Hello,

We supply robotics classes and clubs, and we need a small two-track robot chassis that pupils can build on. They add their own deck, battery, motor driver and sensors. We expect to sell 5,000 a year.

It has to fit a 220 x 220 mm storage tray and stand no higher than 70 mm before a deck is added. It should weigh no more than 750 g, motors included. It must carry 5 kg, and pupils will sometimes put all of it over one end of the frame.

We want at least 0.8 m/s empty and 0.5 m/s with the full load on a hard floor. It should turn on the spot with that load, for a few seconds at a time. Some of our rooms are carpeted, and we would like full-load turns there too. Cables lie about, so leave 12 mm clear under everything between the tracks. Use is indoors, dry and dusty.

Our motor drivers give 12 V and up to 2 A for each motor. Our decks stand on M3 posts set on a 15 mm grid, and the motor leads have to come up to the deck near the middle. A teacher must be able to mend a damaged track with ordinary hand tools and a few cheap spares.

We can pay about 20 dollars a set at your works, motors included.

You have your usual circle to draw on: moulding in plastic and rubber, casting, press and sheet work, machining, extrusion, wire and fastener makers, printing, plating and painting, and catalogue parts.

Regards,
Purchasing, classroom robotics

## Design

**What the floor asks of the drive**

1. **Weight.** I allow 0.65 kg for the chassis. The total is (5 + 0.65) x 9.81 = 55 N, or 28 N a side.

2. **Pull.** I take rolling resistance as a tenth of the weight, which is 2.8 N a track. For a turn on the spot I take 0.3 sideways friction, 108 mm of track on the floor and 148 mm between track centres. Scrubbing adds 0.3 x 55 x 108 / (4 x 148) = 3.0 N a track. On carpet, with 0.8 friction and 0.15 rolling resistance, the total is about 12 N. These coefficients are estimates.

3. **Sprocket and motor.** Twenty teeth at 8 mm pitch move the track 160 mm a turn, on a pitch radius of 25.6 mm. Straight running needs 2.8 N x 25.6 mm = 0.07 N m, and a hard-floor turn 0.15 N m. I choose a 12 V, 350 rpm spur gearmotor, 33 mm across, with an 18.7:1 reduction. I assume 0.09 N m rated and 0.28 N m at stall.
   - Empty speed is 350 x 0.16 / 60 = 0.93 m/s.
   - A 30:1 gearbox on the same motor would turn better on carpet, but gives only 218 rpm, or 0.58 m/s. It misses the 0.8 m/s target.

**Where two motors fit**

4. **Opposite corners.** Each motor reaches 44 mm inward from its plate to the tips of its solder tags, and the plates stand 88 mm apart. Side by side, the tags would meet in the middle. So one motor drives at the front and the other at the back. The left side is the right one turned by 180 degrees, and one side plate serves both.

5. **Three axles a side.** Sprocket, middle wheel and end wheel stand 65 mm apart, with their axles 30 mm above the floor. The 49.5 mm wheels carry the links slightly lower than the sprocket does, so the links on the sprocket hang about 0.8 mm off a hard floor. There is no suspension, which saves parts and money.

**A frame that takes 5 kg on one beam**

6. **Sheet ladder.** Two flat plates and two bent beams make the frame. I considered a moulded ABS tub. At 15 MPa lasting stress, a plain ABS cross piece of the same width would need to be about 7 mm thick, or deeply ribbed.

7. **Beams: 5052-H32 aluminium, 2.5 mm.** The wheels bear midway between their tyres, 80 mm from the centre line. With all 5 kg on one beam, the bending moment is 24.5 N x 80 mm = 1.96 N m. Across the 9.5 mm lead hole the modulus is 15.5 x 2.5² / 6 = 16.1 mm³, so the stress is 122 MPa against a yield of 193. In 2 mm sheet it would be 190 MPa. The 25 mm width stops 0.5 mm short of the gearbox.

8. **Plates: the same alloy, 150 x 30 x 2 mm.** The motor screws' countersinks are 1.45 mm deep, which would leave a knife edge in 1.5 mm sheet. A steel frame of these thicknesses would add about 170 g and break the mass limit.

**Tracks that a teacher can mend**

9. **Pinned links.** A one-piece rubber belt has far fewer parts, but a tear means a new belt. I use 53 acetal links a side on 1.2 mm steel pins. Each pin grips in one link and turns freely in the next. Pliers draw it by its head.

10. **Tension.** The end axle sits in a slot with 2 mm of travel each way. That 4 mm changes the loop by 8 mm, exactly one link, so removing links and sliding the axle together cover every length.

11. **Guiding.** Two horns on each link run between the tyres with 0.3 mm of play. The toothed rings stand at least 0.8 mm clear of the links' sides, so the wheels take the side load and the motor shaft does not.

**Wheels and sprockets**

12. **Moulded halves.** Both have two rims with a narrow waist between them, which no plain two-part mould releases. Each is therefore split into two ABS halves. Wheel discs join by a spigot on crush ribs. Sprocket halves are solvent-cemented, with two webs in notches to line up the teeth.

13. **Ball bearings in the wheels.** A plain plastic bore on a 4 mm bolt, at 0.3 friction, would add about 0.017 N m to the motor's 0.07 and use up the rating. Two shielded 4 x 8 x 3 mm bearings a wheel avoid that and keep most dust out.

14. **One clamped axle.** An M4 x 50 bolt draws shims, inner rings, a steel spacer, a nut, washers and the plate into one stiff column. At 1.8 N m the clamping force is 1.8 / (0.2 x 0.004) = 2,250 N. The joint between shim and inner bearing, a ring of 5.2 mm over 4.3 mm, opens at about 2.5 N m before settling. One side's whole weight on a single wheel gives 0.8 N m there, and the side force of a hard-floor turn adds 0.3 x 28 N x 30 mm = 0.25 N m. The outer bearing has 0.5 mm behind it, so moulding scatter cannot load the balls.

15. **Sprocket on the gearbox bush.** A brass coupling carries the sprocket on the 4 mm motor shaft. An outboard bearing needs another bracket. The price argues against it, but 5 kg over one end calls for it. At stall the track pulls 0.28 / 0.0256 = 11 N, about 33 mm outside the bush. That is 0.36 N m, or 57 MPa in the round shaft at the bush, and about 65 MPa where the shaft's flat begins, 2 mm further out.

**Leads**

16. Each motor ends in two solder tags. The leads run under the beams and up through a 9.5 mm hole at the middle of either beam. The user adds leads, fuse and driver.

**How each piece is made**

- Side plates: progressive die, which pierces, countersinks and blanks. Laser cutting would need 27 openings a plate and a second operation.
- Cross beams: cut from 25 mm strip and bent in the same die, across the rolling direction, at 2.5 mm inside radius.
- Track links: injection moulded, with two slides for the pin bores and draft on slots, tread bar and horns.
- Track pins: cold-headed from wire, knurled and blackened.
- Sprocket halves and wheel discs: injection moulded ABS, gated close to the axle to keep teeth and treads clean.
- Couplings: turned, milled, tapped and nickel plated.
- Bearing spacers: turned from steel bar and blackened.
- Bought: gearmotors, bearings, shims, screws, nuts and washers.

**Order of assembly**

1. Screw the beams between the plates, motor ends opposite; square the frame and tighten.
2. Fix each motor with its three countersunk screws. The sprocket hides them later, so a motor change starts by taking off the track and the sprocket.
3. Push each coupling home on its shaft and tighten its set screw on the flat.
4. Cement the sprocket halves, press them on, and fit washer and screw.
5. Press the inner bearing to its shoulder, add the spacer, join the discs, then press the outer bearing onto the spacer, with the punch on both rings.
6. Pass each axle bolt through its wheel with a shim at both ends, run a nut up behind the wheel by hand, and bolt the wheels to the plates, leaving the end axles slack.
7. Pin the links into a band, wrap it round, close it with the last pin, set the tension and tighten the end axles.

Threadlocker goes on the set screws, motor screws, frame nuts and inboard axle nuts.

**Check against the brief**

The model that follows lacks the outboard bearings and the printed warnings called for below. It is not released without them; the carpet question stays open until the buyer answers it.

- Tray and height: met. 195 x 194 x 60.4 mm, with the end axles fully out, against 220 x 220 and 70.
- Mass: met as drawn, 650 g against 750. The outboard bearings and their brackets must stay within the other 100 g.
- 5 kg over one end: missed. The beam takes it standing, at 122 MPa. With the load's centre well beyond the beam, a sprocket and its bush carry part of it; to be tested. Over the sprocket's axle that part is half, 24.5 N x 33 mm = 0.81 N m at the bush, against 0.36 at stall. Each sprocket needs an outboard bearing, on a bracket that stays inside the tray's 220 mm. Still to be worked out: how it reaches out through the 12.75 mm between the teeth and the middle wheel, stiff enough to relieve the bush and in line with it.
- Speed: 0.93 m/s empty and about 0.70 m/s loaded by calculation; to be tested, since the motor torque is assumed.
- Full-load turn, hard floor: 0.15 N m, over the rating but under stall, so for seconds only; to be tested.
- Full-load turn, carpet: missed. It needs about 0.31 N m and the motor stalls at 0.28. Would the buyer take 0.58 m/s empty and about 0.49 loaded for it? A 30:1 gearbox would stall at 0.28 x 30 / 18.7 = 0.45 N m.
- Clearance: met unloaded, 13.5 mm under the motors against 12. With 5 kg aboard the beams bend and tip the motors' inner ends down; whether the spare 1.5 mm covers that is still to be worked out.
- Driver current: about 1.5 A expected at stall; to be tested.
- Deck posts and leads: met. M3 holes lie at 15 and 30 mm each side of the middle, on beams 60 mm apart.
- Track repair: pliers, a 3 mm hex key and a 7 mm spanner to slacken the end axle, a spare link and its two pins; to be tested with teachers.
- Dust: bearings are shielded, but hinges and gearbox bush are open; to be tested.
- Price: not costed; quotes for 5,000 sets a year have to show whether 20 dollars is kept. Stamping, one plate for both sides and no suspension serve it; outboard bearings add to it.

I do not accept these weak spots as they stand. The gearbox bush is the sprocket's only bearing. A total weight centred more than about 32 mm towards one end lets a sprocket touch down and load that bush. The chassis must not drop off a step with 5 kg aboard. It could fall on a pupil's foot, so every set needs a printed warning, on the instruction sheet and on a sticker for the deck, neither of which is in the model yet: run it on the floor only, with any steps blocked off.

design.py (build123d, millimetres) builds the pieces and their assembly, and ends with product, the parts list, where each made piece names the folder of its shop programs. Its other words: bodies: what moves as one, the first standing still; joins: how the copies of a body hold; joints: a tree, each at 0 in the pose drawn; loops: pins that close a linkage; couples: gears, screws, belts and cables; rolls: how it runs on the floor; cables: drawn only; order: each copy with the way it comes from, and how far; show: about six seconds of the product at work; along: threaded on before the wire is fixed; carries: the load of its use; yearly: how many are made in a year; spec: the ratings, loads, sizes and flows of such a product; drives: what moves each axis; tools: tool points with their payload. Part 1 of 2:

FILE: design.py
"""Mini tracked robot chassis: a ladder frame, two gearmotors at opposite corners, two pinned plastic tracks."""
import functools
import math

from build123d import *


# Frame. x runs across, y along the tracks; the left side is the right one turned by 180 degrees about z.
AXLE_Z = 30
SHEET = 2
PLATE_X = 44  # inner face
PLATE_L, PLATE_H, PLATE_CORNER = 150, 30, 5
GRID_PITCH, GRID_ROW, GRID_COLUMNS = 15, 10, 7
M3_HOLE, M4_HOLE = 3.4, 4.3
IDLER_Y = 65
IDLER_SET = 2  # each way, in a slot under the washers: takes up half a link of the track's length
SPARE_SPACING = 17  # the two face screws of a 25 mm gearmotor
BEAM_Y = 2 * GRID_PITCH
BEAM_W, BEAM_H, BEAM_T = 25, 29, 2.5
BEAM_BEND_R = BEAM_T  # inside
BEAM_CABLE_HOLE = 9.5
BEAM_TOP = AXLE_Z - PLATE_H / 2 + BEAM_H
FLANGE_SCREW_Z = (AXLE_Z, AXLE_Z - GRID_ROW)
FRAME_SCREW_L, M3_NUT_H = 8, 2.4

# Gearmotor 33GB-520
MOTOR_Y = -59.5
MOTOR_D, CAN_D = 33, 32.4
GEARBOX_L, CAN_L, CAP_L = 17, 20, 2
GEARBOX_NOTCH_W, GEARBOX_NOTCH_DEPTH = 3, 1.5
CAP_BOSS_D, CAP_BOSS_H = 9, 2
CAP_NOTCH_W, CAP_NOTCH_DEPTH, CAP_NOTCH_ANGLE = 3.5, 2, 45
CAP_KEY_W, CAP_KEY_L, CAP_KEY_DEPTH, CAP_KEY_ANGLE = 2.5, 2, 1, 100
CAP_VENT_R, CAP_VENT_D, CAP_VENT_DEPTH = 11, 1.8, 1
TAG_R, TAG_W, TAG_L, TAG_T, TAG_CORNER = 12, 3, 5, 0.4, 1.2
TAG_EYE_Z, TAG_EYE_L, TAG_EYE_W = -3, 2.4, 1.4
LABEL_L, LABEL_T, LABEL_MARGIN, LABEL_FROM, LABEL_ARC = 18.5, 0.1, 0.3, 128, 120
SHAFT_OFFSET = 5.5
SHAFT_D, SHAFT_FLAT, SHAFT_L, SHAFT_FLAT_L, SHAFT_INSIDE, SHAFT_CHAMFER = 4, 3.5, 14.5, 10, 8, 0.5
BUSH_D, BUSH_H, BUSH_HOLE = 8, 2.5, 8.2
MOTOR_PCD, MOTOR_THREAD_L = 24, 5
MOTOR_SCREW_HEAD, COUNTERSINK_D, MOTOR_SCREW_L = 5.5, 6.3, 6  # ISO 7046 M3 and its seat
SPROCKET_Y = MOTOR_Y - SHAFT_OFFSET
MOTOR_SCREWS = [(SHAFT_OFFSET + MOTOR_PCD / 2 * math.cos(math.radians(a)), MOTOR_PCD / 2 * math.sin(math.radians(a))) for a in (0, 120, 240)]

# Track link. Its x runs from the track's inner edge, its y from its own pin to the next, its z outward.
TRACK_X, TRACK_W = 51.5, 45
PITCH, LINKS = 8, 53
KNUCKLE_R = 1.75
PIN_HEAD_D, PIN_HEAD_H, PIN_HEAD_EDGE = 2.4, 0.5, 0.2  # it stops on the lug, and pliers draw the pin by it
PIN_D, PIN_L, PIN_GRIP_L, PIN_GRIP_RAMP, PIN_TIP_D, PIN_POINT_L = 1.2, 42, 4, 0.2, 0.6, 0.8
PIN_GRIP_D = 1.3  # the knurl's mean diameter; its crests stand at 1.45 and bite 0.2 into the lug
KNUCKLE_BORE, TONGUE_BORE, PIN_LEAD_IN, TONGUE_LEAD_IN = 1.25, 1.4, 0.3, 0.3
TONGUE_BORE_Y = PITCH - (TONGUE_BORE - PIN_D) / 2  # the taut track bears on the bore's far wall, at the sprocket's pitch
HINGE_GAP = 0.25
TAB_L, TAB_W = 2.5, 3.6
SHOE_END = 40.7
WINDOW = (11, 14.8)  # for the teeth of the inner ring
TOOTH_LEAD_IN = 0.4, 0.8  # wide, high: on the inner face, at the shoe's end and both sides of the window
TONGUES, TONGUE_W = (7.5, 17.5, 25.8, 35.5), 4
RIBBED_TONGUES = TONGUES[0], *TONGUES[2:]  # the one beside the window has a single rib
GROUSER_H, GROUSER_W, GROUSER_DRAFT = 3.5, 2.2, 4
GROUSER_FLAT, GROUSER_END_H = (6.2, 40.8), 1.2
NOTCHES, NOTCH_W, NOTCH_DEPTH = (12.3, 21, 30.3), 2.2, 0.6
DIMPLES, DIMPLE_L, DIMPLE_W, DIMPLE_Z = (3.5, 43.2), 2.4, 0.8, 1.9
RIB_T, RIB_L, RIB_H, RIB_END_H = 0.8, 7, 2.6, 1.35
RIB_FOOT, RIB_TIP, SINGLE_RIB_FOOT = 3.1, 1.5, 2.7  # from the middle of a tongue
CROSS_RIB_Y, CROSS_RIB_T = 1.9, 1
FINGER_L, FINGER_W, FINGER_Z, FINGER_POST = 3.6, 0.9, (2.5, 3.4), 1.2
HORN_T, HORN_W, HORN_H, HORN_DRAFT, HORN_ROUND = 2.4, 3.6, 4.5, 7, 1.1
HORN_LEAD_IN = 0.5, 2  # wide, high: at the tip, on the side of its tyre
HORN_PLAY = 0.3  # to each tyre; the toothed rings stand 0.8 clear, so the wheels take the side load
SHOE_L = PITCH - KNUCKLE_R - HINGE_GAP
SLOT_R = KNUCKLE_R + HINGE_GAP
LIFT_Y = -43  # where the lower run leaves the floor for the sprocket
PINS_TO_SEAT = 20  # from the first pin to one that sits between the teeth
TOP_RUN_PLAY = 0.05
BEND_RANGE = -18, 50  # a hinge, from straight: outward, inward

# Sprocket. The z of both halves starts at their joint and points outward.
TEETH, SPOKES = 20, 10
PITCH_R = PITCH / 2 / math.sin(math.pi / TEETH)
TIP_R, SEAT_R, FLANK_ANGLE, TIP_ROUND = 27.5, 2, 36, 0.5
ROOT_PLAY = 0.03
ROOT_R = PITCH_R - KNUCKLE_R - ROOT_PLAY
SPROCKET_X = 76
RING_T = 2.2
RELIEF_R, RELIEF = 25, 0.6  # both sides of each tooth taper from that radius to the tip, and lead the links in
OUTER_RING_Z, INNER_RING_Z = 19.2, -12.7  # their visible faces
RING_STEP_R, RING_STEP = 20.5, 0.2
BAND_R, BAND_H = 23.2, 0.4  # the raised band that carries the bolt heads
STUD_R, STUD_D, STUD_H = 21.9, 1.4, 0.6
WINDOW_R, WINDOW_FOOT_R, WINDOW_CORNER = 18, 15.5, 0.8
SPOKE_T, SPOKE_ROUND = 1.8, 0.5
RIM_BACK = (18.6, 14.6)  # radius and z where the rim ends behind the spokes
WAIST_R, WAIST_Z = 12.3, 5
HUB_R, HUB_Z, HUB_FACE_R, HUB_FACE_H, HUB_BORE = 10.3, 14, 8, 0.4, 11
SPOKE_CROWN = 14, 17.1  # radius and z of a point on the spokes' curved faces
OUTER_BACK_CROWN, INNER_BACK_CROWN, INNER_FACE_CROWN = (13.7, 10.5), (14.3, -7), (13.1, -8.4)  # the same on the bells
WALL, WALL_ROOT_R = 1.6, 0.5
DRAFT, KEY_DRAFT = math.tan(math.radians(1)), math.tan(math.radians(0.55))
FLOOR_T, SLEEVE_Z, SLEEVE_R = 2, -6, 5.7
BOSS_R, BOSS_Z, COLLAR_Z = 9, -13, -17
BOSS_RIB_R, BOSS_RIB_L, BOSS_RIB_T, BOSS_RIB_H = 10.45, 3, 1.2, 3
POCKET_R, POCKET_Z = HUB_R - WALL, HUB_Z - WALL - 0.2  # the room in the outer half's hub, at its floor
PILOT_H, PILOT_PLAY = 2.5, 0.03  # a side: the inner half's lip in that room, and the webs in the lip's notches
WEBS, WEB_T = 2, 1.2  # they set both rings' teeth and both key holes in line

# Coupling
COUPLING_X, COUPLING_D = 47.2, 11
KEY_D, KEY_FLATS, KEY_PLAY, KEY_LEAD_IN = 8, 6, 0.15, 0.6
KEY_RIB_X = 1.9  # two crush ribs on each flat of the key hole, and one on each round, take up the play
COUPLING_BODY_L = SPROCKET_X + BOSS_Z - COUPLING_X
COUPLING_L = SPROCKET_X + FLOOR_T - COUPLING_X  # through the sprocket: the screw draws its washer onto brass
SHAFT_BORE_L = PLATE_X + SHAFT_L - COUPLING_X  # the shaft's end stops on the bore's flat floor and sets the sprocket's line
SHAFT_DRILL_D, SHAFT_PLAY, REAMED_SHORT = 3.9, 0.03, 0.4
END_THREAD_L, END_DRILL_L, M3_CORE = 8.5, 10.5, 2.5
DRILL_POINT = math.tan(math.radians(90 - 118 / 2))  # a drill's point, over its radius
SET_SCREW_Z, SET_SCREW_L = 3.3, 4  # its key passes between plate and track
SPROCKET_SCREW_L = 8
SPROCKET_WASHER_D, SPROCKET_WASHER_HOLE, SPROCKET_WASHER_T = 9, 3.2, 0.8  # ISO 7093 M3; its rim keeps the sprocket on
CHAMFER, SMALL_CHAMFER = 0.4, 0.2

# Road wheel. The z of both discs starts at their joint and points outward.
WHEEL_D, TYRE_W, TYRE_T = 49.5, 5, 2.2
WHEEL_X = 76
OUTER_TYRE_Z, INNER_TYRE_Z = 19.5, -11.5  # their visible faces
LIP_W, LIP_STEP, TYRE_EDGE = 0.9, 0.5, 0.6
DISH_RIM_DEPTH, DISH_DEPTH, DISH_T = 1.2, 5, 1.8
FLANGE_R, FLANGE_H, LAND_R = 8, 0.5, 9.3  # the dish starts outside a flat land
INNER_FLANGE_R, INNER_BOLT_R = 11, 9.5
RIVETS, RIVET_R, RIVET_D, RIVET_H = 24, 20, 1, 0.8  # round the inner disc's dish
NAVE_R, NAVE_H, NAVE_BORE = 5.2, 1.3, 8.4
HUB_BOLTS, HUB_BOLT_R, HUB_BOLT_D, HUB_BOLT_H = 6, 6.5, 1.7, 0.9
WHEEL_TURN = 15
HEAD_TAPER = 0.2  # of the moulded bolt heads on wheel and sprocket
TUBE_R, TUBE_BORE = 6, 7
SPIGOT_D, SPIGOT_L = 9.4, 7.5
SEAT_PLAY, CRUSH, CRUSH_RIBS, CRUSH_RIB_R = 0.1, 0.2, 8, 0.3  # on the diameter: spigot and bearings are free in their seats and tight on the ribs
LEAD_IN, END_GAP = 0.3, 0.3
GATE_ROOM = 0.8  # for the gate's stub, past the end of the spigot and of the sprocket's sleeve
HORNS = (WHEEL_X + INNER_TYRE_Z + TYRE_W + HORN_PLAY + HORN_T / 2 - TRACK_X,  # on the link, between the tyres' backs
         WHEEL_X + OUTER_TYRE_Z - TYRE_W - HORN_PLAY - HORN_T / 2 - TRACK_X)

# Axle
BEARING_D, BEARING_W = 8, 3  # MR84ZZ
INNER_RING_D, SHIELD_BORE, SHIELD_D, SHIELD_SUNK = 5.2, 5.3, 7.4, 0.3
SPACER_D, SPACER_BORE, SPACER_CHAMFER = 6, 4.2, 0.1
SHIM_D, SHIM_BORE, SHIM_T = 5.5, 4.3, 0.5  # keeps nut and head off the outer rings; its bore takes the head's fillet
BOLT_D, BOLT_L, BOLT_X = 4, 50, 82.7  # ISO 4762 M4, from under its head
WASHER_D, WASHER_HOLE, WASHER_T = 12, 4.3, 1  # ISO 7093 M4
M4_NUT_H = 3.2
WHEEL_NUT_X = PLATE_X + SHEET + WASHER_T + M4_NUT_H
INNER_BEARING_X = WHEEL_NUT_X + SHIM_T
OUTER_BEARING_X = BOLT_X - SHIM_T - BEARING_W
INNER_SHOULDER_Z = INNER_BEARING_X + BEARING_W - WHEEL_X
SHOULDER_ROOM = 0.5  # behind the outer bearing: it takes up the scatter of both discs, so the bolt's pull passes by the balls
OUTER_SHOULDER_Z = OUTER_BEARING_X - SHOULDER_ROOM - WHEEL_X
INNER_HUB_END_Z = INNER_BEARING_X + END_GAP - WHEEL_X
SPACER_L = OUTER_BEARING_X - INNER_BEARING_X - BEARING_W
ROAD_WHEEL_Y = (0, IDLER_Y)

UP = Align.CENTER, Align.CENTER, Align.MIN
DOWN = Align.CENTER, Align.CENTER, Align.MAX


def section(points, roots=()):
    """A half section (radius, z) to revolve about z; a pair of points is an arc through the first to the second. roots: corners to round."""
    with BuildSketch(Plane.XZ) as sketch:
        with BuildLine():
            here = points[0]
            for there in [*points[1:], points[0]]:
                if isinstance(there[0], tuple):
                    ThreePointArc(here, *there)
                    here = there[1]
                else:
                    Line(here, there)
                    here = there
        make_face()
        if roots:
            fillet([sketch.vertices().sort_by_distance(root)[0] for root in roots], WALL_ROOT_R)
    return sketch.sketch


# ---------------------------------------------------------------- frame

def plate_holes():
    """(y, z, diameter) from the middle of the plate."""
    columns = [(k - GRID_COLUMNS // 2) * GRID_PITCH for k in range(GRID_COLUMNS)]
    taken = [(0, 0), (columns[0], 0)]
    return [*[(y, z, M3_HOLE) for y in columns for z in (-GRID_ROW, 0, GRID_ROW) if (y, z) not in taken],
            (0, 0, M4_HOLE),
            *[(IDLER_Y, side * SPARE_SPACING / 2, M3_HOLE) for side in (-1, 1)],
            (SPROCKET_Y, 0, BUSH_HOLE)]


MOTOR_HOLES = [(SPROCKET_Y + y, z) for y, z in MOTOR_SCREWS]


def make_side_plate():
    with BuildPart() as plate:
        with BuildSketch():
            RectangleRounded(PLATE_L, PLATE_H, PLATE_CORNER)
            for y, z, d in plate_holes():
                with Locations((y, z)):
                    Circle(d / 2, mode=Mode.SUBTRACT)
            with Locations((IDLER_Y, 0)):
                SlotCenterToCenter(2 * IDLER_SET, M4_HOLE, mode=Mode.SUBTRACT)
        extrude(amount=SHEET)
        with Locations([(y, z, SHEET) for y, z in MOTOR_HOLES]):
            CounterSinkHole(M3_HOLE / 2, COUNTERSINK_D / 2, counter_sink_angle=90)
    return plate.part


BEAM_HOLES = [(k * GRID_PITCH, M3_HOLE if k else BEAM_CABLE_HOLE) for k in range(-2, 3)]


def make_cross_beam():
    with BuildPart() as beam:
        with BuildSketch(Plane.XZ) as channel:
            Rectangle(2 * PLATE_X, BEAM_H, align=(Align.CENTER, Align.MAX))
            fillet(channel.vertices().group_by(Axis.Y)[-1], BEAM_BEND_R + BEAM_T)
            with Locations((0, -BEAM_T)):
                RectangleRounded(2 * (PLATE_X - BEAM_T), 2 * BEAM_H, BEAM_BEND_R, align=(Align.CENTER, Align.MAX), mode=Mode.SUBTRACT)
        extrude(amount=BEAM_W / 2, both=True)
        for x, d in BEAM_HOLES:
            with Locations((x, 0)):
                Hole(d / 2)
        with BuildSketch(Plane.YZ):
            with Locations([(0, z - BEAM_TOP) for z in FLANGE_SCREW_Z]):
                Circle(M3_HOLE / 2)
        extrude(amount=PLATE_X, both=True, mode=Mode.SUBTRACT)
    return beam.part


# ---------------------------------------------------------------- track

def tread_ribs():
    """The slanting ribs from the grouser to the tongues, and the straight one along the shoe's end."""
    pairs = [(x + side * RIB_FOOT, x + side * RIB_TIP) for x in RIBBED_TONGUES for side in (-1, 1)]
    with BuildPart() as ribs:
        with BuildSketch():
            for foot, tip in [*pairs, (TONGUES[1] - SINGLE_RIB_FOOT, TONGUES[1] - RIB_TIP)]:
                Polygon((foot - RIB_T / 2, 0), (foot + RIB_T / 2, 0), (tip + RIB_T / 2, RIB_L), (tip - RIB_T / 2, RIB_L), align=None)
            with Locations((SHOE_END, 0)):
                Rectangle(RIB_T, SHOE_L, align=(Align.MAX, Align.MIN))
        extrude(amount=RIB_H)
        with BuildSketch(Plane.YZ):
            Polygon((0, 0), (RIB_L, 0), (RIB_L, RIB_END_H), (GROUSER_W / 2, RIB_H), (0, RIB_H), align=None)
        extrude(amount=TRACK_W, mode=Mode.INTERSECT)
    return ribs.part


def grouser():
    """The cross bar over the pin: rounded down at its ends, with three notches between four pads."""
    foot = GROUSER_W / 2 + GROUSER_H * math.tan(math.radians(GROUSER_DRAFT))
    start, end = GROUSER_FLAT
    with BuildPart() as bar:
        with BuildSketch(Plane.XZ):
            with BuildLine():
                Polyline((TAB_L, GROUSER_END_H), (TAB_L, 0), (TRACK_W, 0), (TRACK_W, GROUSER_END_H))
                TangentArc((end, GROUSER_H), (TRACK_W, GROUSER_END_H), tangent=(1, 0))
                Line((start, GROUSER_H), (end, GROUSER_H))
                TangentArc((start, GROUSER_H), (TAB_L, GROUSER_END_H), tangent=(-1, 0))
            make_face()
            with Locations([(x, GROUSER_H) for x in NOTCHES]):
                Rectangle(NOTCH_W, 2 * NOTCH_DEPTH, mode=Mode.SUBTRACT)
        extrude(amount=foot + 1, both=True)
        with BuildSketch(Plane.YZ):
            Trapezoid(2 * foot, GROUSER_H, 90 - GROUSER_DRAFT, align=(Align.CENTER, Align.MIN))
        extrude(amount=TRACK_W, mode=Mode.INTERSECT)
        with BuildSketch(Plane.XY.offset(DIMPLE_Z)):
            with Locations([(x, 0) for x in DIMPLES]):
                SlotOverall(DIMPLE_L, DIMPLE_W)
        extrude(amount=GROUSER_H, mode=Mode.SUBTRACT)
    return bar.part


def tongue_slots():
    """The rooms under the grouser in which the tongues of the link before turn."""
    with BuildPart() as slots:
        with BuildSketch(Plane.XY.offset(SLOT_R)):
            with Locations([(x, 0) for x in TONGUES]):
                Rectangle(TONGUE_W + 2 * HINGE_GAP, 2 * SLOT_R)
        extrude(amount=-2 * SLOT_R, taper=-1)
    return slots.part


def tongue():
    """Its broken edges lead it into the next link's slot."""
    with BuildPart() as eye:
        Cylinder(KNUCKLE_R, TONGUE_W, rotation=(0, 90, 0))
        chamfer(eye.edges().filter_by(GeomType.CIRCLE), TONGUE_LEAD_IN)
    return eye.part


def horn_lead_ins():
    """What is cut off the horns' tips, so that they find their way between the tyres."""
    (wide, high), slope = HORN_LEAD_IN, math.tan(math.radians(HORN_DRAFT))
    tip = HORN_T / 2 - HORN_H * slope
    corner = [(tip - wide, 0), (HORN_T, 0), (HORN_T, high), (tip + high * slope, high)]
    with BuildPart() as wedges:
        with BuildSketch(Plane.XZ):
            for x, side in zip(HORNS, (-1, 1)):
                Polygon(*[(x + side * u, z - KNUCKLE_R - HORN_H) for u, z in corner[::side]], align=None)
        extrude(amount=-PITCH)
    return wedges.part


def make_track_link():
    ribs, bar, slots, eye, lead_ins = tread_ribs(), grouser(), tongue_slots(), tongue(), horn_lead_ins()
    wide, high = TOOTH_LEAD_IN
    with BuildPart() as link:
        with BuildSketch():  # shoe, with the tab at its inner edge and the window for the teeth
            with Locations((TAB_L, 0)):
                Rectangle(SHOE_END - TAB_L, SHOE_L, align=Align.MIN)
            with Locations((0, PITCH / 2)):
                Rectangle(TAB_L, TAB_W, align=(Align.MIN, Align.CENTER))
            with Locations((WINDOW[0], 0)):
                Rectangle(WINDOW[1] - WINDOW[0], PITCH, align=Align.MIN, mode=Mode.SUBTRACT)
            with Locations([(x, SHOE_L) for x in TONGUES]):
                Rectangle(TONGUE_W, PITCH - SHOE_L, align=(Align.CENTER, Align.MIN))
        extrude(amount=-KNUCKLE_R)
        with BuildSketch(Plane.XZ):  # lead-ins for the teeth
            with Locations([(x, -KNUCKLE_R) for x in (*WINDOW, SHOE_END)]):
                Polygon((-wide, 0), (wide, 0), (0, high), align=None)
        extrude(amount=-PITCH, mode=Mode.SUBTRACT)
        with BuildSketch(Plane.YZ.offset(TAB_L)):  # knuckle; its outer end is the lug that the outer ring drives
            Circle(KNUCKLE_R)
        extrude(amount=TRACK_W - TAB_L)
        with Locations([(x, PITCH, 0) for x in TONGUES]):
            add(eye)
        add(bar)
        add(ribs)
        with BuildSketch():  # cross ribs along the slots
            with Locations([(x, CROSS_RIB_Y) for x in RIBBED_TONGUES]):
                Rectangle(2 * RIB_FOOT - RIB_T, CROSS_RIB_T, align=(Align.CENTER, Align.MIN))
        extrude(amount=KNUCKLE_R)
        with BuildSketch():  # post and finger over the window
            with Locations((WINDOW[0], 0)):
                Rectangle(FINGER_POST, (PITCH + FINGER_W) / 2, align=(Align.MAX, Align.MIN))
        extrude(amount=FINGER_Z[1])
        with BuildSketch(Plane.XY.offset(FINGER_Z[0])):
            with Locations((WINDOW[0], PITCH / 2)):
                Rectangle(FINGER_L, FINGER_W, align=(Align.MIN, Align.CENTER))
        extrude(amount=FINGER_Z[1] - FINGER_Z[0])
        add(slots, mode=Mode.SUBTRACT)
        with BuildSketch(Plane.XY.offset(-KNUCKLE_R)):  # guide horns
            with Locations([(x, PITCH / 2) for x in HORNS]):
                Rectangle(HORN_T, HORN_W)
        extrude(amount=-HORN_H, taper=HORN_DRAFT)
        fillet(link.edges().filter_by(Axis.X).group_by(Axis.Z)[0], HORN_ROUND)
        add(lead_ins, mode=Mode.SUBTRACT)
        with BuildSketch(Plane.YZ):  # the pin grips in the knuckle and is free in the tongues
            Circle(KNUCKLE_BORE / 2)
            with Locations((TONGUE_BORE_Y, 0)):
                Circle(TONGUE_BORE / 2)
        extrude(amount=TRACK_W, mode=Mode.SUBTRACT)
        with Locations(Plane.YZ.offset(TRACK_W)):
            Cone(KNUCKLE_BORE / 2, KNUCKLE_BORE / 2 + PIN_LEAD_IN, PIN_LEAD_IN, align=DOWN, mode=Mode.SUBTRACT)
    return link.part


PIN_OUTLINE = [(0, 0), (PIN_TIP_D / 2, 0), (PIN_D / 2, PIN_POINT_L), (PIN_D / 2, PIN_L - PIN_GRIP_L - PIN_GRIP_RAMP),
               (PIN_GRIP_D / 2, PIN_L - PIN_GRIP_L), (PIN_GRIP_D / 2, PIN_L), (PIN_HEAD_D / 2, PIN_L),
               (PIN_HEAD_D / 2, PIN_L + PIN_HEAD_H - PIN_HEAD_EDGE), (PIN_HEAD_D / 2 - PIN_HEAD_EDGE, PIN_L + PIN_HEAD_H), (0, PIN_L + PIN_HEAD_H)]


def make_track_pin():
    """Its point finds the bores of knuckles and tongues; the knurl under its head grips in the lug."""
    outline = section(PIN_OUTLINE)
    with BuildPart() as pin:
        revolve(outline, Axis.Z)
    return pin.part


def track_path(sag):
    """(y, z) along the right track's pins: from under the end wheel to the sprocket, and back along the top, which sags between the wheels."""
    run = WHEEL_D / 2 + KNUCKLE_R
    wrap = math.hypot(run, PITCH / 2)
    rise = math.atan((run - PITCH_R) / (LIFT_Y - SPROCKET_Y))

    def arc(y, r, start, end):
        return [(y + r * math.cos(a), AXLE_Z + r * math.sin(a)) for a in (start + (end - start) * k / 180 for k in range(181))]

    def span(y0, r0, y1, r1):
        return [(y0 + (y1 - y0) * t, AXLE_Z + r0 + (r1 - r0) * math.sin(math.pi * t / 2) ** 2 - sag * math.sin(math.pi * t) ** 2) for t in (k / 60 for k in range(1, 60))]

    return [(IDLER_Y - PITCH / 2, AXLE_Z - run), (LIFT_Y, AXLE_Z - run), *arc(SPROCKET_Y, PITCH_R, 1.5 * math.pi - rise, 0.5 * math.pi),
            *span(SPROCKET_Y, PITCH_R, 0, run + TOP_RUN_PLAY), *span(0, run + TOP_RUN_PLAY, IDLER_Y, wrap),
            *arc(IDLER_Y, wrap, 0.5 * math.pi, -math.asin(PITCH / 2 / wrap) - 0.5 * math.pi), (LIFT_Y, AXLE_Z - run)]


@functools.cache
def track_pins(phase=0):
    """The pins, one pitch apart, when the track has run on by phase; the sag takes up the slack."""
    def walk(sag):
        path = track_path(sag)
        pins, k = [(path[0][0] - phase, path[0][1])], 0
        while len(pins) <= LINKS:
            while math.dist(path[k + 1], pins[-1]) < PITCH:
                k += 1
            (y, z), (dy, dz) = path[k], (path[k + 1][0] - path[k][0], path[k + 1][1] - path[k][1])
            oy, oz, square = y - pins[-1][0], z - pins[-1][1], dy * dy + dz * dz
            half = (oy * dy + oz * dz) / square
            t = math.sqrt(half * half + (PITCH * PITCH - oy * oy - oz * oz) / square) - half
            pins.append((y + t * dy, z + t * dz))
        return pins

    low, high = 0, PITCH / 2
    for _ in range(24):
        pins = walk(sag := (low + high) / 2)
        low, high = (sag, high) if pins[-1][0] < pins[0][0] else (low, sag)
    return pins[:-1]


def headings(pins):
    return [math.degrees(math.atan2(b[1] - a[1], b[0] - a[0])) for a, b in zip(pins, pins[1:] + pins[:1])]


def bends(pins):
    """How far each link is bent inward from the one before."""
    way = headings(pins)
    return [(way[k - 1] - way[k] + 180) % 360 - 180 for k in range(LINKS)]


def seat_angle(pins):
    """The direction from the sprocket's axis to a pin that sits between its teeth."""
    y, z = pins[PINS_TO_SEAT]
    return math.degrees(math.atan2(z - AXLE_Z, y - SPROCKET_Y)) % 360


# ---------------------------------------------------------------- sprocket

def tooth_ring():
    """A toothed ring about z = 0, with a tooth on the x axis."""
    side, tip = RING_T / 2, RING_T / 2 - RELIEF
    blank = section([(RING_STEP_R, -side), (RELIEF_R, -side), (TIP_R + 0.1, -tip), (TIP_R + 0.1, tip), (RELIEF_R, side), (RING_STEP_R, side)])
    with BuildSketch() as gap:
        with Locations((ROOT_R + SEAT_R, 0)):
            Circle(SEAT_R)
        apex = ROOT_R + SEAT_R - SEAT_R / math.sin(math.radians(FLANK_ANGLE))
        slope = math.tan(math.radians(FLANK_ANGLE))
        foot = ROOT_R + SEAT_R - SEAT_R * math.sin(math.radians(FLANK_ANGLE))
        Polygon(*[(r, way * (r - apex) * slope) for r, way in ((foot, -1), (TIP_R, -1), (TIP_R, 1), (foot, 1))], align=None)
    with BuildPart() as ring:
        revolve(blank, Axis.Z)
        with BuildSketch(Plane.XY.offset(-RING_T)) as teeth:
            Circle(TIP_R)
            with PolarLocations(0, TEETH, 180 / TEETH):
                add(gap.sketch, mode=Mode.SUBTRACT)
            fillet([v for v in teeth.vertices() if math.hypot(v.X, v.Y) > TIP_R - 0.01 and abs(v.Y) > 0.01], TIP_ROUND)
        extrude(amount=2 * RING_T, mode=Mode.INTERSECT)
    return ring.part


def bolt_band():
    """The band on a ring's face, standing on z = 0, with a moulded bolt head under each tooth."""
    outline = section([(RING_STEP_R, 0), (BAND_R, 0), (BAND_R - 0.1, BAND_H), (RING_STEP_R + 0.1, BAND_H)])
    with BuildPart() as band:
        revolve(outline, Axis.Z)
        with Locations((0, 0, BAND_H)), PolarLocations(STUD_R, TEETH):
            Cone(STUD_D / 2, STUD_D / 2 - HEAD_TAPER, STUD_H, align=UP)
    return band.part


def key_hole(mouth, length, widens):
    """The seat of the coupling's two flats, with crush ribs and a lead-in at its mouth; its draft widens it (1) or narrows it (-1) from there."""
    def outline(z, play):
        with BuildSketch(Plane.XY.offset(z)) as sketch:
            Circle((KEY_D + KEY_PLAY) / 2 + play)
            Rectangle(2 * KEY_D, KEY_FLATS + KEY_PLAY + 2 * play, mode=Mode.INTERSECT)
        return sketch.sketch

    near, far = (0, length * KEY_DRAFT)[::widens]
    seat = [outline(mouth, near), outline(mouth + length, far)]
    lead_in = [outline(mouth, CHAMFER), outline(mouth + KEY_LEAD_IN, CHAMFER - KEY_LEAD_IN)]
    with BuildPart() as hole:
        loft(seat, ruled=True)
        with BuildSketch(Plane.XY.offset(mouth)):
            with GridLocations(2 * KEY_RIB_X, KEY_FLATS - CRUSH + 2 * CRUSH_RIB_R, 2, 2):
                Circle(CRUSH_RIB_R)
            with PolarLocations((KEY_D - CRUSH) / 2 + CRUSH_RIB_R, 2):
                Circle(CRUSH_RIB_R)
        extrude(amount=length, mode=Mode.SUBTRACT)
        loft(lead_in, ruled=True)
    return hole.part


def spoke_window(z, inner, outer, spoke):
    with BuildSketch(Plane.XY.offset(z)) as window:
        Circle(outer)
        Circle(inner, mode=Mode.SUBTRACT)
        half = math.pi / SPOKES
        apex = spoke / 2 / math.sin(half)
        Polygon((apex, 0), (apex + TIP_R, -TIP_R * math.tan(half)), (apex + TIP_R, TIP_R * math.tan(half)), align=None, mode=Mode.INTERSECT)
        fillet(window.vertices(), WINDOW_CORNER)
    return window.sketch


OUTER_HALF_BACK = [(WAIST_R, 0), (WAIST_R + 0.4, WAIST_Z), (OUTER_BACK_CROWN, (RIM_BACK[0] - 2, RIM_BACK[1])), RIM_BACK, (RING_STEP_R, OUTER_RING_Z - RING_T)]


def make_sprocket_outer():
    face, bore = OUTER_RING_Z - RING_STEP, HUB_BORE / 2
    body = section([(KEY_FLATS / 2 - 1, FLOOR_T), (KEY_FLATS / 2 - 1, SLEEVE_Z), (SLEEVE_R + SLEEVE_Z * DRAFT, SLEEVE_Z), (SLEEVE_R, 0),
                    (bore + WALL - POCKET_Z * DRAFT, 0), (bore + WALL, POCKET_Z), (POCKET_R, POCKET_Z), (POCKET_R + POCKET_Z * DRAFT, 0),
                    *OUTER_HALF_BACK, (RING_STEP_R, face), (WINDOW_R + 0.3, face), (SPOKE_CROWN, (HUB_R - 0.3, HUB_Z)),
                    (HUB_FACE_R, HUB_Z), (HUB_FACE_R, HUB_Z + HUB_FACE_H), (bore, HUB_Z + HUB_FACE_H), (bore - POCKET_Z * DRAFT, FLOOR_T)],
                   roots=[(SLEEVE_R, 0), (bore + WALL, POCKET_Z), (POCKET_R, POCKET_Z), (bore, FLOOR_T)])
    ring, band, key = tooth_ring(), bolt_band(), key_hole(SLEEVE_Z, FLOOR_T - SLEEVE_Z, -1)
    top, foot = spoke_window(OUTER_RING_Z, HUB_R - 0.1, WINDOW_R, SPOKE_T), spoke_window(-1, HUB_R + 0.25, WINDOW_FOOT_R, SPOKE_T + 0.6)
    with BuildPart() as window:
        loft([top, foot], ruled=True)
    with BuildPart() as web:
        with BuildSketch(Plane.YZ.offset(bore + WALL / 2)):
            root = WEB_T / 2 + POCKET_Z * KEY_DRAFT
            Polygon((-WEB_T / 2, 0), (WEB_T / 2, 0), (root, POCKET_Z), (-root, POCKET_Z), align=None)
        extrude(amount=POCKET_R - bore)
    with BuildPart() as half:
        revolve(body, Axis.Z)
        with Locations((0, 0, OUTER_RING_Z - RING_T / 2)):
            add(ring)
        with Locations((0, 0, OUTER_RING_Z)):
            add(band)
        with PolarLocations(0, SPOKES, 180 / SPOKES):
            add(window.part, mode=Mode.SUBTRACT)
        spokes = min(half.faces(), key=lambda f: f.distance_to((SPOKE_CROWN[0], 0, SPOKE_CROWN[1])))
        fillet(spokes.edges().filter_by(GeomType.CIRCLE, reverse=True), SPOKE_ROUND)
        with PolarLocations(0, WEBS):
            add(web.part)
        add(key, mode=Mode.SUBTRACT)
    return half.part


def make_sprocket_inner():
    back, face = INNER_RING_Z + RING_T, INNER_RING_Z + RING_STEP
    bore, top, end = (COUPLING_D + KEY_PLAY) / 2, BOSS_Z + FLOOR_T, SLEEVE_Z - GATE_ROOM
    pilot = POCKET_R + POCKET_Z * DRAFT - PILOT_PLAY
    pilot_top, slot = pilot - PILOT_H * DRAFT, WEB_T / 2 + PILOT_PLAY
    body = section([(KEY_FLATS / 2 - 1, BOSS_Z), (bore, BOSS_Z), (bore + 0.05, COLLAR_Z + CHAMFER), (bore + CHAMFER, COLLAR_Z), (bore + WALL, COLLAR_Z),
                    (bore + WALL + 0.1, BOSS_Z), (BOSS_R, BOSS_Z), (BOSS_R + 0.2, -FLOOR_T), (WAIST_R - WALL, -FLOOR_T),
                    (INNER_FACE_CROWN, (WINDOW_R, face)), (RING_STEP_R, face), (RING_STEP_R, back), (RING_STEP_R - 1.5, back),
                    (INNER_BACK_CROWN, (WAIST_R, 0)), (pilot, 0), (pilot_top, PILOT_H - LEAD_IN), (pilot_top - LEAD_IN, PILOT_H),
                    (BOSS_R - WALL + 0.2, PILOT_H), (BOSS_R - WALL, top), (SLEEVE_R, top), (SLEEVE_R - 0.1, end), (KEY_FLATS / 2 - 1, end)],
                   roots=[(bore + WALL, BOSS_Z), (BOSS_R - WALL, top), (SLEEVE_R, top)])
    ring, band, key = tooth_ring(), bolt_band(), key_hole(BOSS_Z, end - BOSS_Z, 1)
    with BuildPart() as half:
        revolve(body, Axis.Z)
        with Locations((0, 0, back - RING_T / 2)):
            add(ring)
        with Locations((0, 0, back), Pos(0, 0, INNER_RING_Z) * Rot(180, 0, 0)):
            add(band)
        with Locations((0, 0, -FLOOR_T)), PolarLocations(BOSS_RIB_R, SPOKES):
            Box(BOSS_RIB_L, BOSS_RIB_T, BOSS_RIB_H, align=DOWN)
        with BuildSketch(Plane.YZ):  # notches for the webs
            flank = [(slot, 0), (slot + PILOT_H * KEY_DRAFT, PILOT_H - LEAD_IN), (slot + LEAD_IN, PILOT_H)]
            Polygon(*flank, *[(-y, z) for y, z in flank[::-1]], align=None)
        extrude(amount=WAIST_R, both=True, mode=Mode.SUBTRACT)
        add(key, mode=Mode.SUBTRACT)
    return half.part


def make_coupling():
    body, key, shaft = COUPLING_D / 2, KEY_D / 2, (SHAFT_D + SHAFT_PLAY) / 2
    reamed, thread, drilled = SHAFT_BORE_L - REAMED_SHORT, COUPLING_L - END_THREAD_L, COUPLING_L - END_DRILL_L
    outline = section([(0, SHAFT_BORE_L), (SHAFT_DRILL_D / 2, SHAFT_BORE_L), (SHAFT_DRILL_D / 2, reamed), (shaft, reamed),
                       (shaft, CHAMFER), (shaft + CHAMFER, 0), (body - CHAMFER, 0), (body, CHAMFER),
                       (body, COUPLING_BODY_L - CHAMFER), (body - CHAMFER, COUPLING_BODY_L), (key, COUPLING_BODY_L), (key, COUPLING_L - CHAMFER),
                       (key - CHAMFER, COUPLING_L), (1.5 + SMALL_CHAMFER, COUPLING_L), (1.5, COUPLING_L - SMALL_CHAMFER),
                       (1.5, thread), (M3_CORE / 2, thread), (M3_CORE / 2, drilled), (0, drilled - M3_CORE / 2 * DRILL_POINT)])
    with BuildPart() as coupling:
        revolve(outline, Axis.Z)
        with Locations([(0, side * (KEY_FLATS + KEY_D) / 2, COUPLING_BODY_L) for side in (-1, 1)]):
            Box(COUPLING_D, KEY_D, COUPLING_L, align=UP, mode=Mode.SUBTRACT)
        with BuildSketch(Plane.XZ):
            with Locations((0, SET_SCREW_Z)):
                Circle(1.5)
        extrude(amount=-COUPLING_D, mode=Mode.SUBTRACT)
    return coupling.part


# ---------------------------------------------------------------- road wheel

def disc_rim(face, way, foot):
    """From the dish's foot outside, round the tyre, to its foot inside; way is the side that the face looks to."""
    tyre, lip = WHEEL_D / 2, WHEEL_D / 2 - TYRE_T
    dish = lip - LIP_W
    points = [(foot, DISH_DEPTH), (dish - 0.3, DISH_RIM_DEPTH), (dish, LIP_STEP), (lip, LIP_STEP), (lip + 0.1, 0), (tyre - TYRE_EDGE, 0), (tyre - 0.05, TYRE_EDGE),
              (tyre, TYRE_W), (lip + 0.3, TYRE_W), (lip + 0.2, DISH_RIM_DEPTH + DISH_T), (dish, DISH_RIM_DEPTH + DISH_T), (foot, DISH_DEPTH + DISH_T)]
    return [(r, face - way * depth) for r, depth in points]


def crush_ribs(d, floor, mouth, draft=0):
    """The ribs of a seat that grips a diameter d at its mouth; they run up from its floor and end in a lead-in."""
    length, way = abs(mouth - floor), math.copysign(1, mouth - floor)
    rib = section([(0, floor), (CRUSH_RIB_R + length * draft, floor), (CRUSH_RIB_R, mouth - way * LEAD_IN), (CRUSH_RIB_R - CRUSH, mouth), (0, mouth)])
    with BuildPart() as one:
        revolve(rib, Axis.Z)
    with BuildPart() as ribs:
        with PolarLocations((d - CRUSH) / 2 + CRUSH_RIB_R, CRUSH_RIBS):
            add(one.part)
    return ribs.part


def make_wheel_outer():
    floor, seat, mouth = OUTER_TYRE_Z - DISH_DEPTH, (BEARING_D + SEAT_PLAY) / 2, OUTER_SHOULDER_Z + SHOULDER_ROOM + BEARING_W
    tip, tip_bore = SPIGOT_D / 2 - SPIGOT_L * KEY_DRAFT, TUBE_BORE / 2 + (OUTER_SHOULDER_Z + SPIGOT_L) * KEY_DRAFT
    body = section([(NAVE_BORE / 2, floor + NAVE_H - LEAD_IN), (NAVE_BORE / 2 + LEAD_IN, floor + NAVE_H), (NAVE_R, floor + NAVE_H),
                    (NAVE_R + 0.1, floor + FLANGE_H), (FLANGE_R - 0.1, floor + FLANGE_H), (FLANGE_R, floor),
                    *disc_rim(OUTER_TYRE_Z, 1, LAND_R), (TUBE_R + 0.2, floor - DISH_T), (TUBE_R, 0),
                    (SPIGOT_D / 2, 0), (tip, LEAD_IN - SPIGOT_L), (tip - LEAD_IN, -SPIGOT_L), (tip_bore, -SPIGOT_L),
                    (TUBE_BORE / 2, OUTER_SHOULDER_Z), (seat, OUTER_SHOULDER_Z)],
                   roots=[(TUBE_R, floor - DISH_T), (WHEEL_D / 2 - TYRE_T, OUTER_TYRE_Z - DISH_RIM_DEPTH - DISH_T)])
    ribs = crush_ribs(BEARING_D, OUTER_SHOULDER_Z, mouth + LEAD_IN)
    with BuildPart() as disc:
        revolve(body, Axis.Z)
        add(ribs)
        with Locations((0, 0, floor + FLANGE_H)), PolarLocations(HUB_BOLT_R, HUB_BOLTS):
            Cone(HUB_BOLT_D / 2, HUB_BOLT_D / 2 - HEAD_TAPER, HUB_BOLT_H, align=UP)
    return disc.part


def make_wheel_inner():
    floor, seat, end = INNER_TYRE_Z + DISH_DEPTH, (BEARING_D + SEAT_PLAY) / 2, INNER_HUB_END_Z
    socket, depth = (SPIGOT_D + SEAT_PLAY) / 2, SPIGOT_L + GATE_ROOM
    body = section([(seat, INNER_SHOULDER_Z), (seat, end + LEAD_IN), (seat + LEAD_IN, end), (TUBE_R - 0.3, end), (TUBE_R, floor - FLANGE_H), (INNER_FLANGE_R - 0.1, floor - FLANGE_H),
                    *disc_rim(INNER_TYRE_Z, -1, INNER_FLANGE_R), (TUBE_R + 0.1, floor + DISH_T), (TUBE_R, 0),
                    (socket + LEAD_IN, 0), (socket, -LEAD_IN), (socket - depth * KEY_DRAFT, -depth), (TUBE_BORE / 2 + 0.3, -depth), (TUBE_BORE / 2, INNER_SHOULDER_Z)],
                   roots=[(TUBE_R, floor - FLANGE_H), (TUBE_R, floor + DISH_T), (WHEEL_D / 2 - TYRE_T, INNER_TYRE_Z + DISH_RIM_DEPTH + DISH_T)])
    seat_ribs, socket_ribs = crush_ribs(BEARING_D, INNER_SHOULDER_Z, end + LEAD_IN), crush_ribs(SPIGOT_D, -depth, -LEAD_IN, KEY_DRAFT)
    with BuildPart() as disc:
        revolve(body, Axis.Z)
        add([seat_ribs, socket_ribs])
        with Locations((0, 0, floor - FLANGE_H)), PolarLocations(INNER_BOLT_R, HUB_BOLTS):
            Cone(HUB_BOLT_D / 2 - HEAD_TAPER, HUB_BOLT_D / 2, HUB_BOLT_H, align=DOWN)
        with Locations((0, 0, INNER_TYRE_Z + DISH_RIM_DEPTH)), PolarLocations(RIVET_R, RIVETS):
            Cone(RIVET_D / 2 - HEAD_TAPER / 2, RIVET_D / 2, RIVET_H, align=UP)
    return disc.part


def make_bearing_spacer():
    with BuildPart() as spacer:
        Cylinder(SPACER_D / 2, SPACER_L, align=UP)
        Hole(SPACER_BORE / 2)
        chamfer(spacer.edges().filter_by(GeomType.CIRCLE), SPACER_CHAMFER)
    return spacer.part


# ---------------------------------------------------------------- bought parts

def make_gearbox():
    with BuildPart() as gearbox:
        with Locations((SHAFT_OFFSET, 0)):
            Cylinder(MOTOR_D / 2, GEARBOX_L, align=DOWN)
        chamfer(gearbox.edges().filter_by(GeomType.CIRCLE), 0.5)
        Cylinder(BUSH_D / 2, BUSH_H, align=UP)
        with Locations((0, 0, -SHAFT_INSIDE)):
            Cylinder(SHAFT_D / 2 + 0.02, SHAFT_L, align=UP, mode=Mode.SUBTRACT)
        with Locations((SHAFT_OFFSET, 0)), PolarLocations(MOTOR_D / 2, len(MOTOR_SCREWS)):
            Box(2 * GEARBOX_NOTCH_DEPTH, GEARBOX_NOTCH_W, GEARBOX_NOTCH_W, align=DOWN, mode=Mode.SUBTRACT)
        with Locations(MOTOR_SCREWS):
            Cylinder(1.5, MOTOR_THREAD_L, align=DOWN, mode=Mode.SUBTRACT)
    return gearbox.part


def cap_keys():
    with BuildPart() as keys:
        with PolarLocations(CAN_D / 2, 2, CAP_KEY_ANGLE):
            Box(2 * CAP_KEY_DEPTH, CAP_KEY_W, CAP_KEY_L, align=UP)
        Cylinder(CAN_D / 2, CAP_KEY_L, align=UP, mode=Mode.INTERSECT)
    return keys.part


def make_motor_can():
    with BuildPart() as can:
        Cylinder(CAN_D / 2, CAN_L, align=UP)
        fillet(can.edges().sort_by(Axis.Z)[-1], 1)
        with PolarLocations(CAN_D / 2, 2, CAP_KEY_ANGLE):
            Box(2 * CAP_KEY_DEPTH, CAP_KEY_W, CAP_KEY_L, align=UP, mode=Mode.SUBTRACT)
    return can.part


def make_motor_cap():
    keys = cap_keys()
    with BuildPart() as cap:
        Cylinder(CAN_D / 2, CAP_L, align=DOWN)
        Cylinder(CAP_BOSS_D / 2, CAP_L + CAP_BOSS_H, align=DOWN)
        fillet(cap.edges().sort_by(Axis.Z)[0], 0.6)
        with PolarLocations(CAN_D / 2, 4, CAP_NOTCH_ANGLE):
            Box(2 * CAP_NOTCH_DEPTH, CAP_NOTCH_W, CAP_L, align=DOWN, mode=Mode.SUBTRACT)
        with Locations((0, 0, -CAP_L)), PolarLocations(CAP_VENT_R, 2, 90):
            Cylinder(CAP_VENT_D / 2, CAP_VENT_DEPTH, align=UP, mode=Mode.SUBTRACT)
        add(keys)
    return cap.part

def make_motor_tag():
    with BuildPart() as tag:
        with BuildSketch(Plane.YZ) as outline:
            Rectangle(TAG_W, TAG_L, align=(Align.CENTER, Align.MAX))
            fillet(outline.vertices().group_by(Axis.Y)[0], TAG_CORNER)
            with Locations((0, TAG_EYE_Z)):
                SlotOverall(TAG_EYE_L, TAG_EYE_W, rotation=90, mode=Mode.SUBTRACT)
        extrude(amount=TAG_T / 2, both=True)
    return tag.part


def make_motor_label():
    with BuildPart() as label:
        with BuildSketch(Plane.XZ.rotated((0, 0, LABEL_FROM))):
            with Locations((CAN_D / 2, 0)):
                Rectangle(LABEL_T, LABEL_L, align=Align.MIN)
        revolve(axis=Axis.Z, revolution_arc=LABEL_ARC)
    return label.part


def make_motor_shaft():
    with BuildPart() as shaft:
        with Locations((0, 0, -SHAFT_INSIDE)):
            Cylinder(SHAFT_D / 2, SHAFT_INSIDE + SHAFT_L, align=UP)
        chamfer(shaft.edges().sort_by(Axis.Z)[-1], SHAFT_CHAMFER)
        with Locations((0, SHAFT_FLAT - SHAFT_D / 2, SHAFT_L)):
            Box(SHAFT_D, SHAFT_D, SHAFT_FLAT_L, align=(Align.CENTER, Align.MIN, Align.MAX), mode=Mode.SUBTRACT)
    return shaft.part


def make_bearing_inner():
    with BuildPart() as ring:
        Cylinder(INNER_RING_D / 2, BEARING_W, align=UP)
        Hole(BOLT_D / 2)
    return ring.part


def make_bearing_outer():
    with BuildPart() as ring:
        Cylinder(BEARING_D / 2, BEARING_W, align=UP)
        Hole(SHIELD_BORE / 2)
        with Locations((0, 0, 0), (0, 0, BEARING_W)):
            Cylinder(SHIELD_D / 2, 2 * SHIELD_SUNK, mode=Mode.SUBTRACT)
    return ring.part


def cap_screw(d, length, head, key):
    with BuildPart() as screw:
        Cylinder(head / 2, d, align=UP)
        Cylinder(d / 2, length, align=DOWN)
        rims = screw.edges().filter_by(GeomType.CIRCLE).sort_by(Axis.Z)
        chamfer([rims[0], rims[-1]], 0.1 * d)
        with BuildSketch(Plane.XY.offset(d)):
            RegularPolygon(key / 2, 6, major_radius=False)
        extrude(amount=-0.55 * d, mode=Mode.SUBTRACT)
    return screw.part


def nut(d, flats, height):
    edge = flats / 2 * (1 / math.cos(math.pi / 6) - 1) + 0.05
    outline = section([(d / 2, 0), (flats / 2, 0), (flats / 2 + edge, 0.75 * edge), (flats / 2 + edge, height - 0.75 * edge), (flats / 2, height), (d / 2, height)])
    with BuildPart() as body:
        revolve(outline, Axis.Z)
        with BuildSketch():
            RegularPolygon(flats / 2 + 0.001, 6, major_radius=False)
        extrude(amount=height, mode=Mode.INTERSECT)
    return body.part


def make_axle_bolt():
    return cap_screw(BOLT_D, BOLT_L, head=7, key=3)


def make_frame_screw():
    return cap_screw(3, FRAME_SCREW_L, head=5.5, key=2.5)


def make_sprocket_screw():
    return cap_screw(3, SPROCKET_SCREW_L, head=5.5, key=2.5)


def make_axle_nut():
    return nut(BOLT_D, flats=7, height=M4_NUT_H)


def make_frame_nut():
    return nut(3, flats=5.5, height=M3_NUT_H)


def make_axle_washer():
    with BuildPart() as washer:
        Cylinder(WASHER_D / 2, WASHER_T, align=UP)
        Hole(WASHER_HOLE / 2)
    return washer.part


def make_bearing_shim():
    with BuildPart() as shim:
        Cylinder(SHIM_D / 2, SHIM_T, align=UP)
        Hole(SHIM_BORE / 2)
    return shim.part


def make_sprocket_washer():
    with BuildPart() as washer:
        Cylinder(SPROCKET_WASHER_D / 2, SPROCKET_WASHER_T, align=UP)
        Hole(SPROCKET_WASHER_HOLE / 2)
    return washer.part


def make_set_screw():
    with BuildPart() as screw:
        Cylinder(1.5, SET_SCREW_L, align=DOWN)
        chamfer(screw.edges().sort_by(Axis.Z)[0], 0.36)
        with BuildSketch():
            RegularPolygon(0.75, 6, major_radius=False)
        extrude(amount=-1.6, mode=Mode.SUBTRACT)
    return screw.part


def make_motor_screw():
    head, seat = MOTOR_SCREW_HEAD / 2, COUNTERSINK_D / 2
    outline = section([(0, 0), (head, 0), (head, head - seat), (1.5, 1.5 - seat), (1.5, 0.3 - MOTOR_SCREW_L), (1.2, -MOTOR_SCREW_L), (0, -MOTOR_SCREW_L)])
    with BuildPart() as screw:
        revolve(outline, Axis.Z)
        with BuildSketch():
            Rectangle(3, 0.7)
            Rectangle(0.7, 3)
        extrude(amount=-1.2, mode=Mode.SUBTRACT)
    return screw.part


# ---------------------------------------------------------------- assembly

SIDES = Rot(0, 0, 0), Rot(0, 0, 180)


def outward(x, y, z=AXLE_Z, turn=0):
    """A place on the right side with the piece's z pointing outward and its x along the track."""
    return Pos(x, y, z) * Location(Plane.YZ) * Rot(0, 0, turn)


def inward(x, y, z=AXLE_Z, turn=0):
    return outward(x, y, z, turn) * Rot(180, 0, 0)


PINS = track_pins()
LINK_PLACES = [Pos(TRACK_X, *pin) * Rot(way, 0, 0) for pin, way in zip(PINS, headings(PINS))]
SPROCKET_TURN = (seat_angle(PINS) + 180 / TEETH) % (360 / TEETH)
CAN_X = PLATE_X - GEARBOX_L - CAN_L

if __name__ == "__main__":
    plate, beam, link, pin = make_side_plate(), make_cross_beam(), make_track_link(), make_track_pin()
    sprocket_outer, sprocket_inner, coupling = make_sprocket_outer(), make_sprocket_inner(), make_coupling()
    wheel_outer, wheel_inner, spacer = make_wheel_outer(), make_wheel_inner(), make_bearing_spacer()
    gearbox, can, cap, tag, label, shaft = make_gearbox(), make_motor_can(), make_motor_cap(), make_motor_tag(), make_motor_label(), make_motor_shaft()
    inner_ring, outer_ring, bolt, axle_nut, washer = make_bearing_inner(), make_bearing_outer(), make_axle_bolt(), make_axle_nut(), make_axle_washer()
    frame_screw, frame_nut, set_screw, motor_screw = make_frame_screw(), make_frame_nut(), make_set_screw(), make_motor_screw()
    sprocket_screw, sprocket_washer, shim = make_sprocket_screw(), make_sprocket_washer(), make_bearing_shim()
    axles = [(side, y) for side in SIDES for y in ROAD_WHEEL_Y]
    flanges = [(y, z) for y in (-BEAM_Y, BEAM_Y) for z in FLANGE_SCREW_Z]
    drives = [side * outward(0, SPROCKET_Y, turn=SPROCKET_TURN) for side in SIDES]
    assembly = Compound(children=[
        *[side * outward(PLATE_X, 0) * plate for side in SIDES],  # Side plate
        *[Pos(0, y, BEAM_TOP) * beam for y in (-BEAM_Y, BEAM_Y)],  # Cross beam
        *[side * outward(PLATE_X + SHEET, y, z) * frame_screw for side in SIDES for y, z in flanges],  # Frame screw
        *[side * inward(PLATE_X - BEAM_T, y, z) * frame_nut for side in SIDES for y, z in flanges],  # Frame nut
        *[side * outward(PLATE_X, SPROCKET_Y) * gearbox for side in SIDES],  # Gearbox
        *[side * outward(CAN_X, MOTOR_Y) * can for side in SIDES],  # Motor can
        *[side * outward(CAN_X, MOTOR_Y) * cap for side in SIDES],  # Motor cap
        *[side * outward(CAN_X - CAP_L, MOTOR_Y + y) * tag for side in SIDES for y in (-TAG_R, TAG_R)],  # Motor tag
        *[side * outward(CAN_X + LABEL_MARGIN, MOTOR_Y) * label for side in SIDES],  # Motor label
        *[drive * Pos(0, 0, PLATE_X) * shaft for drive in drives],  # Motor shaft
        *[side * outward(PLATE_X + SHEET, y, AXLE_Z + z) * motor_screw for side in SIDES for y, z in MOTOR_HOLES],  # Motor screw
        *[drive * Pos(0, 0, COUPLING_X) * coupling for drive in drives],  # Coupling
        *[drive * Pos(0, SHAFT_FLAT - SHAFT_D / 2 + SET_SCREW_L, COUPLING_X + SET_SCREW_Z) * Rot(-90, 0, 0) * set_screw for drive in drives],  # Set screw
        *[drive * Pos(0, 0, SPROCKET_X) * sprocket_inner for drive in drives],  # Sprocket inner half
        *[drive * Pos(0, 0, SPROCKET_X) * sprocket_outer for drive in drives],  # Sprocket outer half
        *[drive * Pos(0, 0, SPROCKET_X + FLOOR_T) * sprocket_washer for drive in drives],  # Sprocket washer
        *[drive * Pos(0, 0, SPROCKET_X + FLOOR_T + SPROCKET_WASHER_T) * sprocket_screw for drive in drives],  # Sprocket screw
        *[side * outward(WHEEL_X, y, turn=WHEEL_TURN) * wheel_outer for side, y in axles],  # Wheel outer disc
        *[side * outward(WHEEL_X, y) * wheel_inner for side, y in axles],  # Wheel inner disc
        *[side * outward(x, y) * inner_ring for side, y in axles for x in (INNER_BEARING_X, OUTER_BEARING_X)],  # Bearing inner ring
        *[side * outward(x, y) * outer_ring for side, y in axles for x in (INNER_BEARING_X, OUTER_BEARING_X)],  # Bearing outer ring
        *[side * outward(INNER_BEARING_X + BEARING_W, y) * spacer for side, y in axles],  # Bearing spacer
        *[side * outward(x, y) * shim for side, y in axles for x in (WHEEL_NUT_X, BOLT_X - SHIM_T)],  # Bearing shim
        *[side * outward(BOLT_X, y) * bolt for side, y in axles],  # Axle bolt
        *[side * inward(x, y) * axle_nut for side, y in axles for x in (WHEEL_NUT_X, PLATE_X - WASHER_T)],  # Axle nut
        *[side * outward(x, y) * washer for side, y in axles for x in (PLATE_X + SHEET, PLATE_X - WASHER_T)],  # Axle washer
        *[side * place * link for side in SIDES for place in LINK_PLACES],  # Track link
        *[side * outward(TRACK_X + TRACK_W - PIN_L, y, z) * pin for side in SIDES for y, z in PINS],  # Track pin
    ])


def copies(piece, k, each=1):
    """The names of the k-th lot of so many copies of a piece."""
    return [f"{piece}-{k * each + n + 1}" for n in range(each)]


NAMES = "right", "left"
WHEELS = [f"{side} {place} wheel" for side in NAMES for place in ("middle", "end")]
OUT = [1, 0, 0], [-1, 0, 0]
SPROCKET_STACK = "Sprocket inner half", "Sprocket outer half", "Sprocket washer", "Sprocket screw"


def frame_steps(s):
    return [{"put": copies("Frame screw", s, 4), "from": OUT[s], "travel": 15},
            {"put": copies("Frame nut", s, 4), "from": OUT[1 - s], "travel": 10}]


def motor_steps(s):
    unit = [c for piece in ("Gearbox", "Motor can", "Motor cap", "Motor label", "Motor shaft") for c in copies(piece, s)] + copies("Motor tag", s, 2)
    flat = math.radians(SPROCKET_TURN)
    return [{"put": unit, "from": OUT[1 - s], "travel": 20},
            {"put": copies("Motor screw", s, 3), "from": OUT[s], "travel": 15},
            {"put": copies("Coupling", s), "from": OUT[s], "travel": 20},
            {"put": copies("Set screw", s), "from": [0, -OUT[s][0] * math.sin(flat), math.cos(flat)], "travel": 15},
            {"group": f"{NAMES[s]} sprocket", "steps": [{"put": copies("Sprocket inner half", s)}, {"put": copies("Sprocket outer half", s), "from": OUT[s], "travel": 15}]},
            {"put": [f"@{NAMES[s]} sprocket"], "from": OUT[s], "travel": 30},
            *[{"put": copies(piece, s), "from": OUT[s], "travel": 30} for piece in ("Sprocket washer", "Sprocket screw")]]


def wheel_steps(w):
    """The inner bearing is pressed onto its shoulder; once the discs are joined, a flat punch on both rings presses the outer one onto the spacer."""
    out, back = OUT[w // 2], OUT[1 - w // 2]
    inner, outer = zip(copies("Bearing inner ring", w, 2), copies("Bearing outer ring", w, 2))
    nuts, washers, shims = copies("Axle nut", w, 2), copies("Axle washer", w, 2), copies("Bearing shim", w, 2)
    axle = f"{WHEELS[w]} bolt"
    return [{"group": axle, "steps": [{"put": copies("Axle bolt", w)}, {"put": shims[1:], "from": back, "travel": 55}]},
            {"group": WHEELS[w], "steps": [
                {"put": copies("Wheel inner disc", w)},
                {"put": list(inner), "from": back, "travel": 10},
                {"put": copies("Bearing spacer", w), "from": out, "travel": 35},
                {"put": copies("Wheel outer disc", w), "from": out, "travel": 20},
                {"put": list(outer), "from": out, "travel": 20},
                {"put": ["@" + axle], "from": out, "travel": 70},
                *[{"put": lot[:1], "from": back, "travel": 25} for lot in (shims, nuts, washers)]]},
            {"put": ["@" + WHEELS[w]], "from": out, "travel": 30},
            {"put": washers[1:], "from": back, "travel": 15},
            {"put": nuts[1:], "from": back, "travel": 15}]


def on_side(s, x, y, z):
    return [OUT[s][0] * x, OUT[s][0] * y, z]


def link_name(s, k):
    return f"{NAMES[s]} link {k % LINKS + 1}"


def hinge_name(s, k):
    return f"{NAMES[s]} track hinge {k % LINKS + 1}"


def track_steps(s):
    """Each link is laid over the tongues of the one before and pinned; the last is swung up between sprocket and middle wheel."""
    steps = []
    for k in [(CLOSING_LINK + n) % LINKS for n in range(1, LINKS + 1)]:
        way, link = math.radians(headings(PINS)[k]), copies("Track link", s * LINKS + k)
        if k == CLOSING_LINK:
            down = way - math.radians(CLOSING_SWING)
            off = on_side(s, 0, 5 * math.cos(down), 5 * math.sin(down))
            steps.append({"put": link, "turn": {"at": on_side(s, TRACK_X, *PINS[k]), "axis": OUT[1 - s], "angle": CLOSING_SWING}, "path": [off, on_side(s, 60, 0, 0)]})
        else:
            steps.append({"put": link, "from": on_side(s, 0, -math.sin(way), math.cos(way)), "travel": 12})
        if len(steps) > 1:
            steps.append({"put": copies("Track pin", s * LINKS + k), "from": OUT[s], "travel": 50})
    return [*steps, {"put": copies("Track pin", s * LINKS + CLOSING_LINK + 1), "from": OUT[s], "travel": 50}]
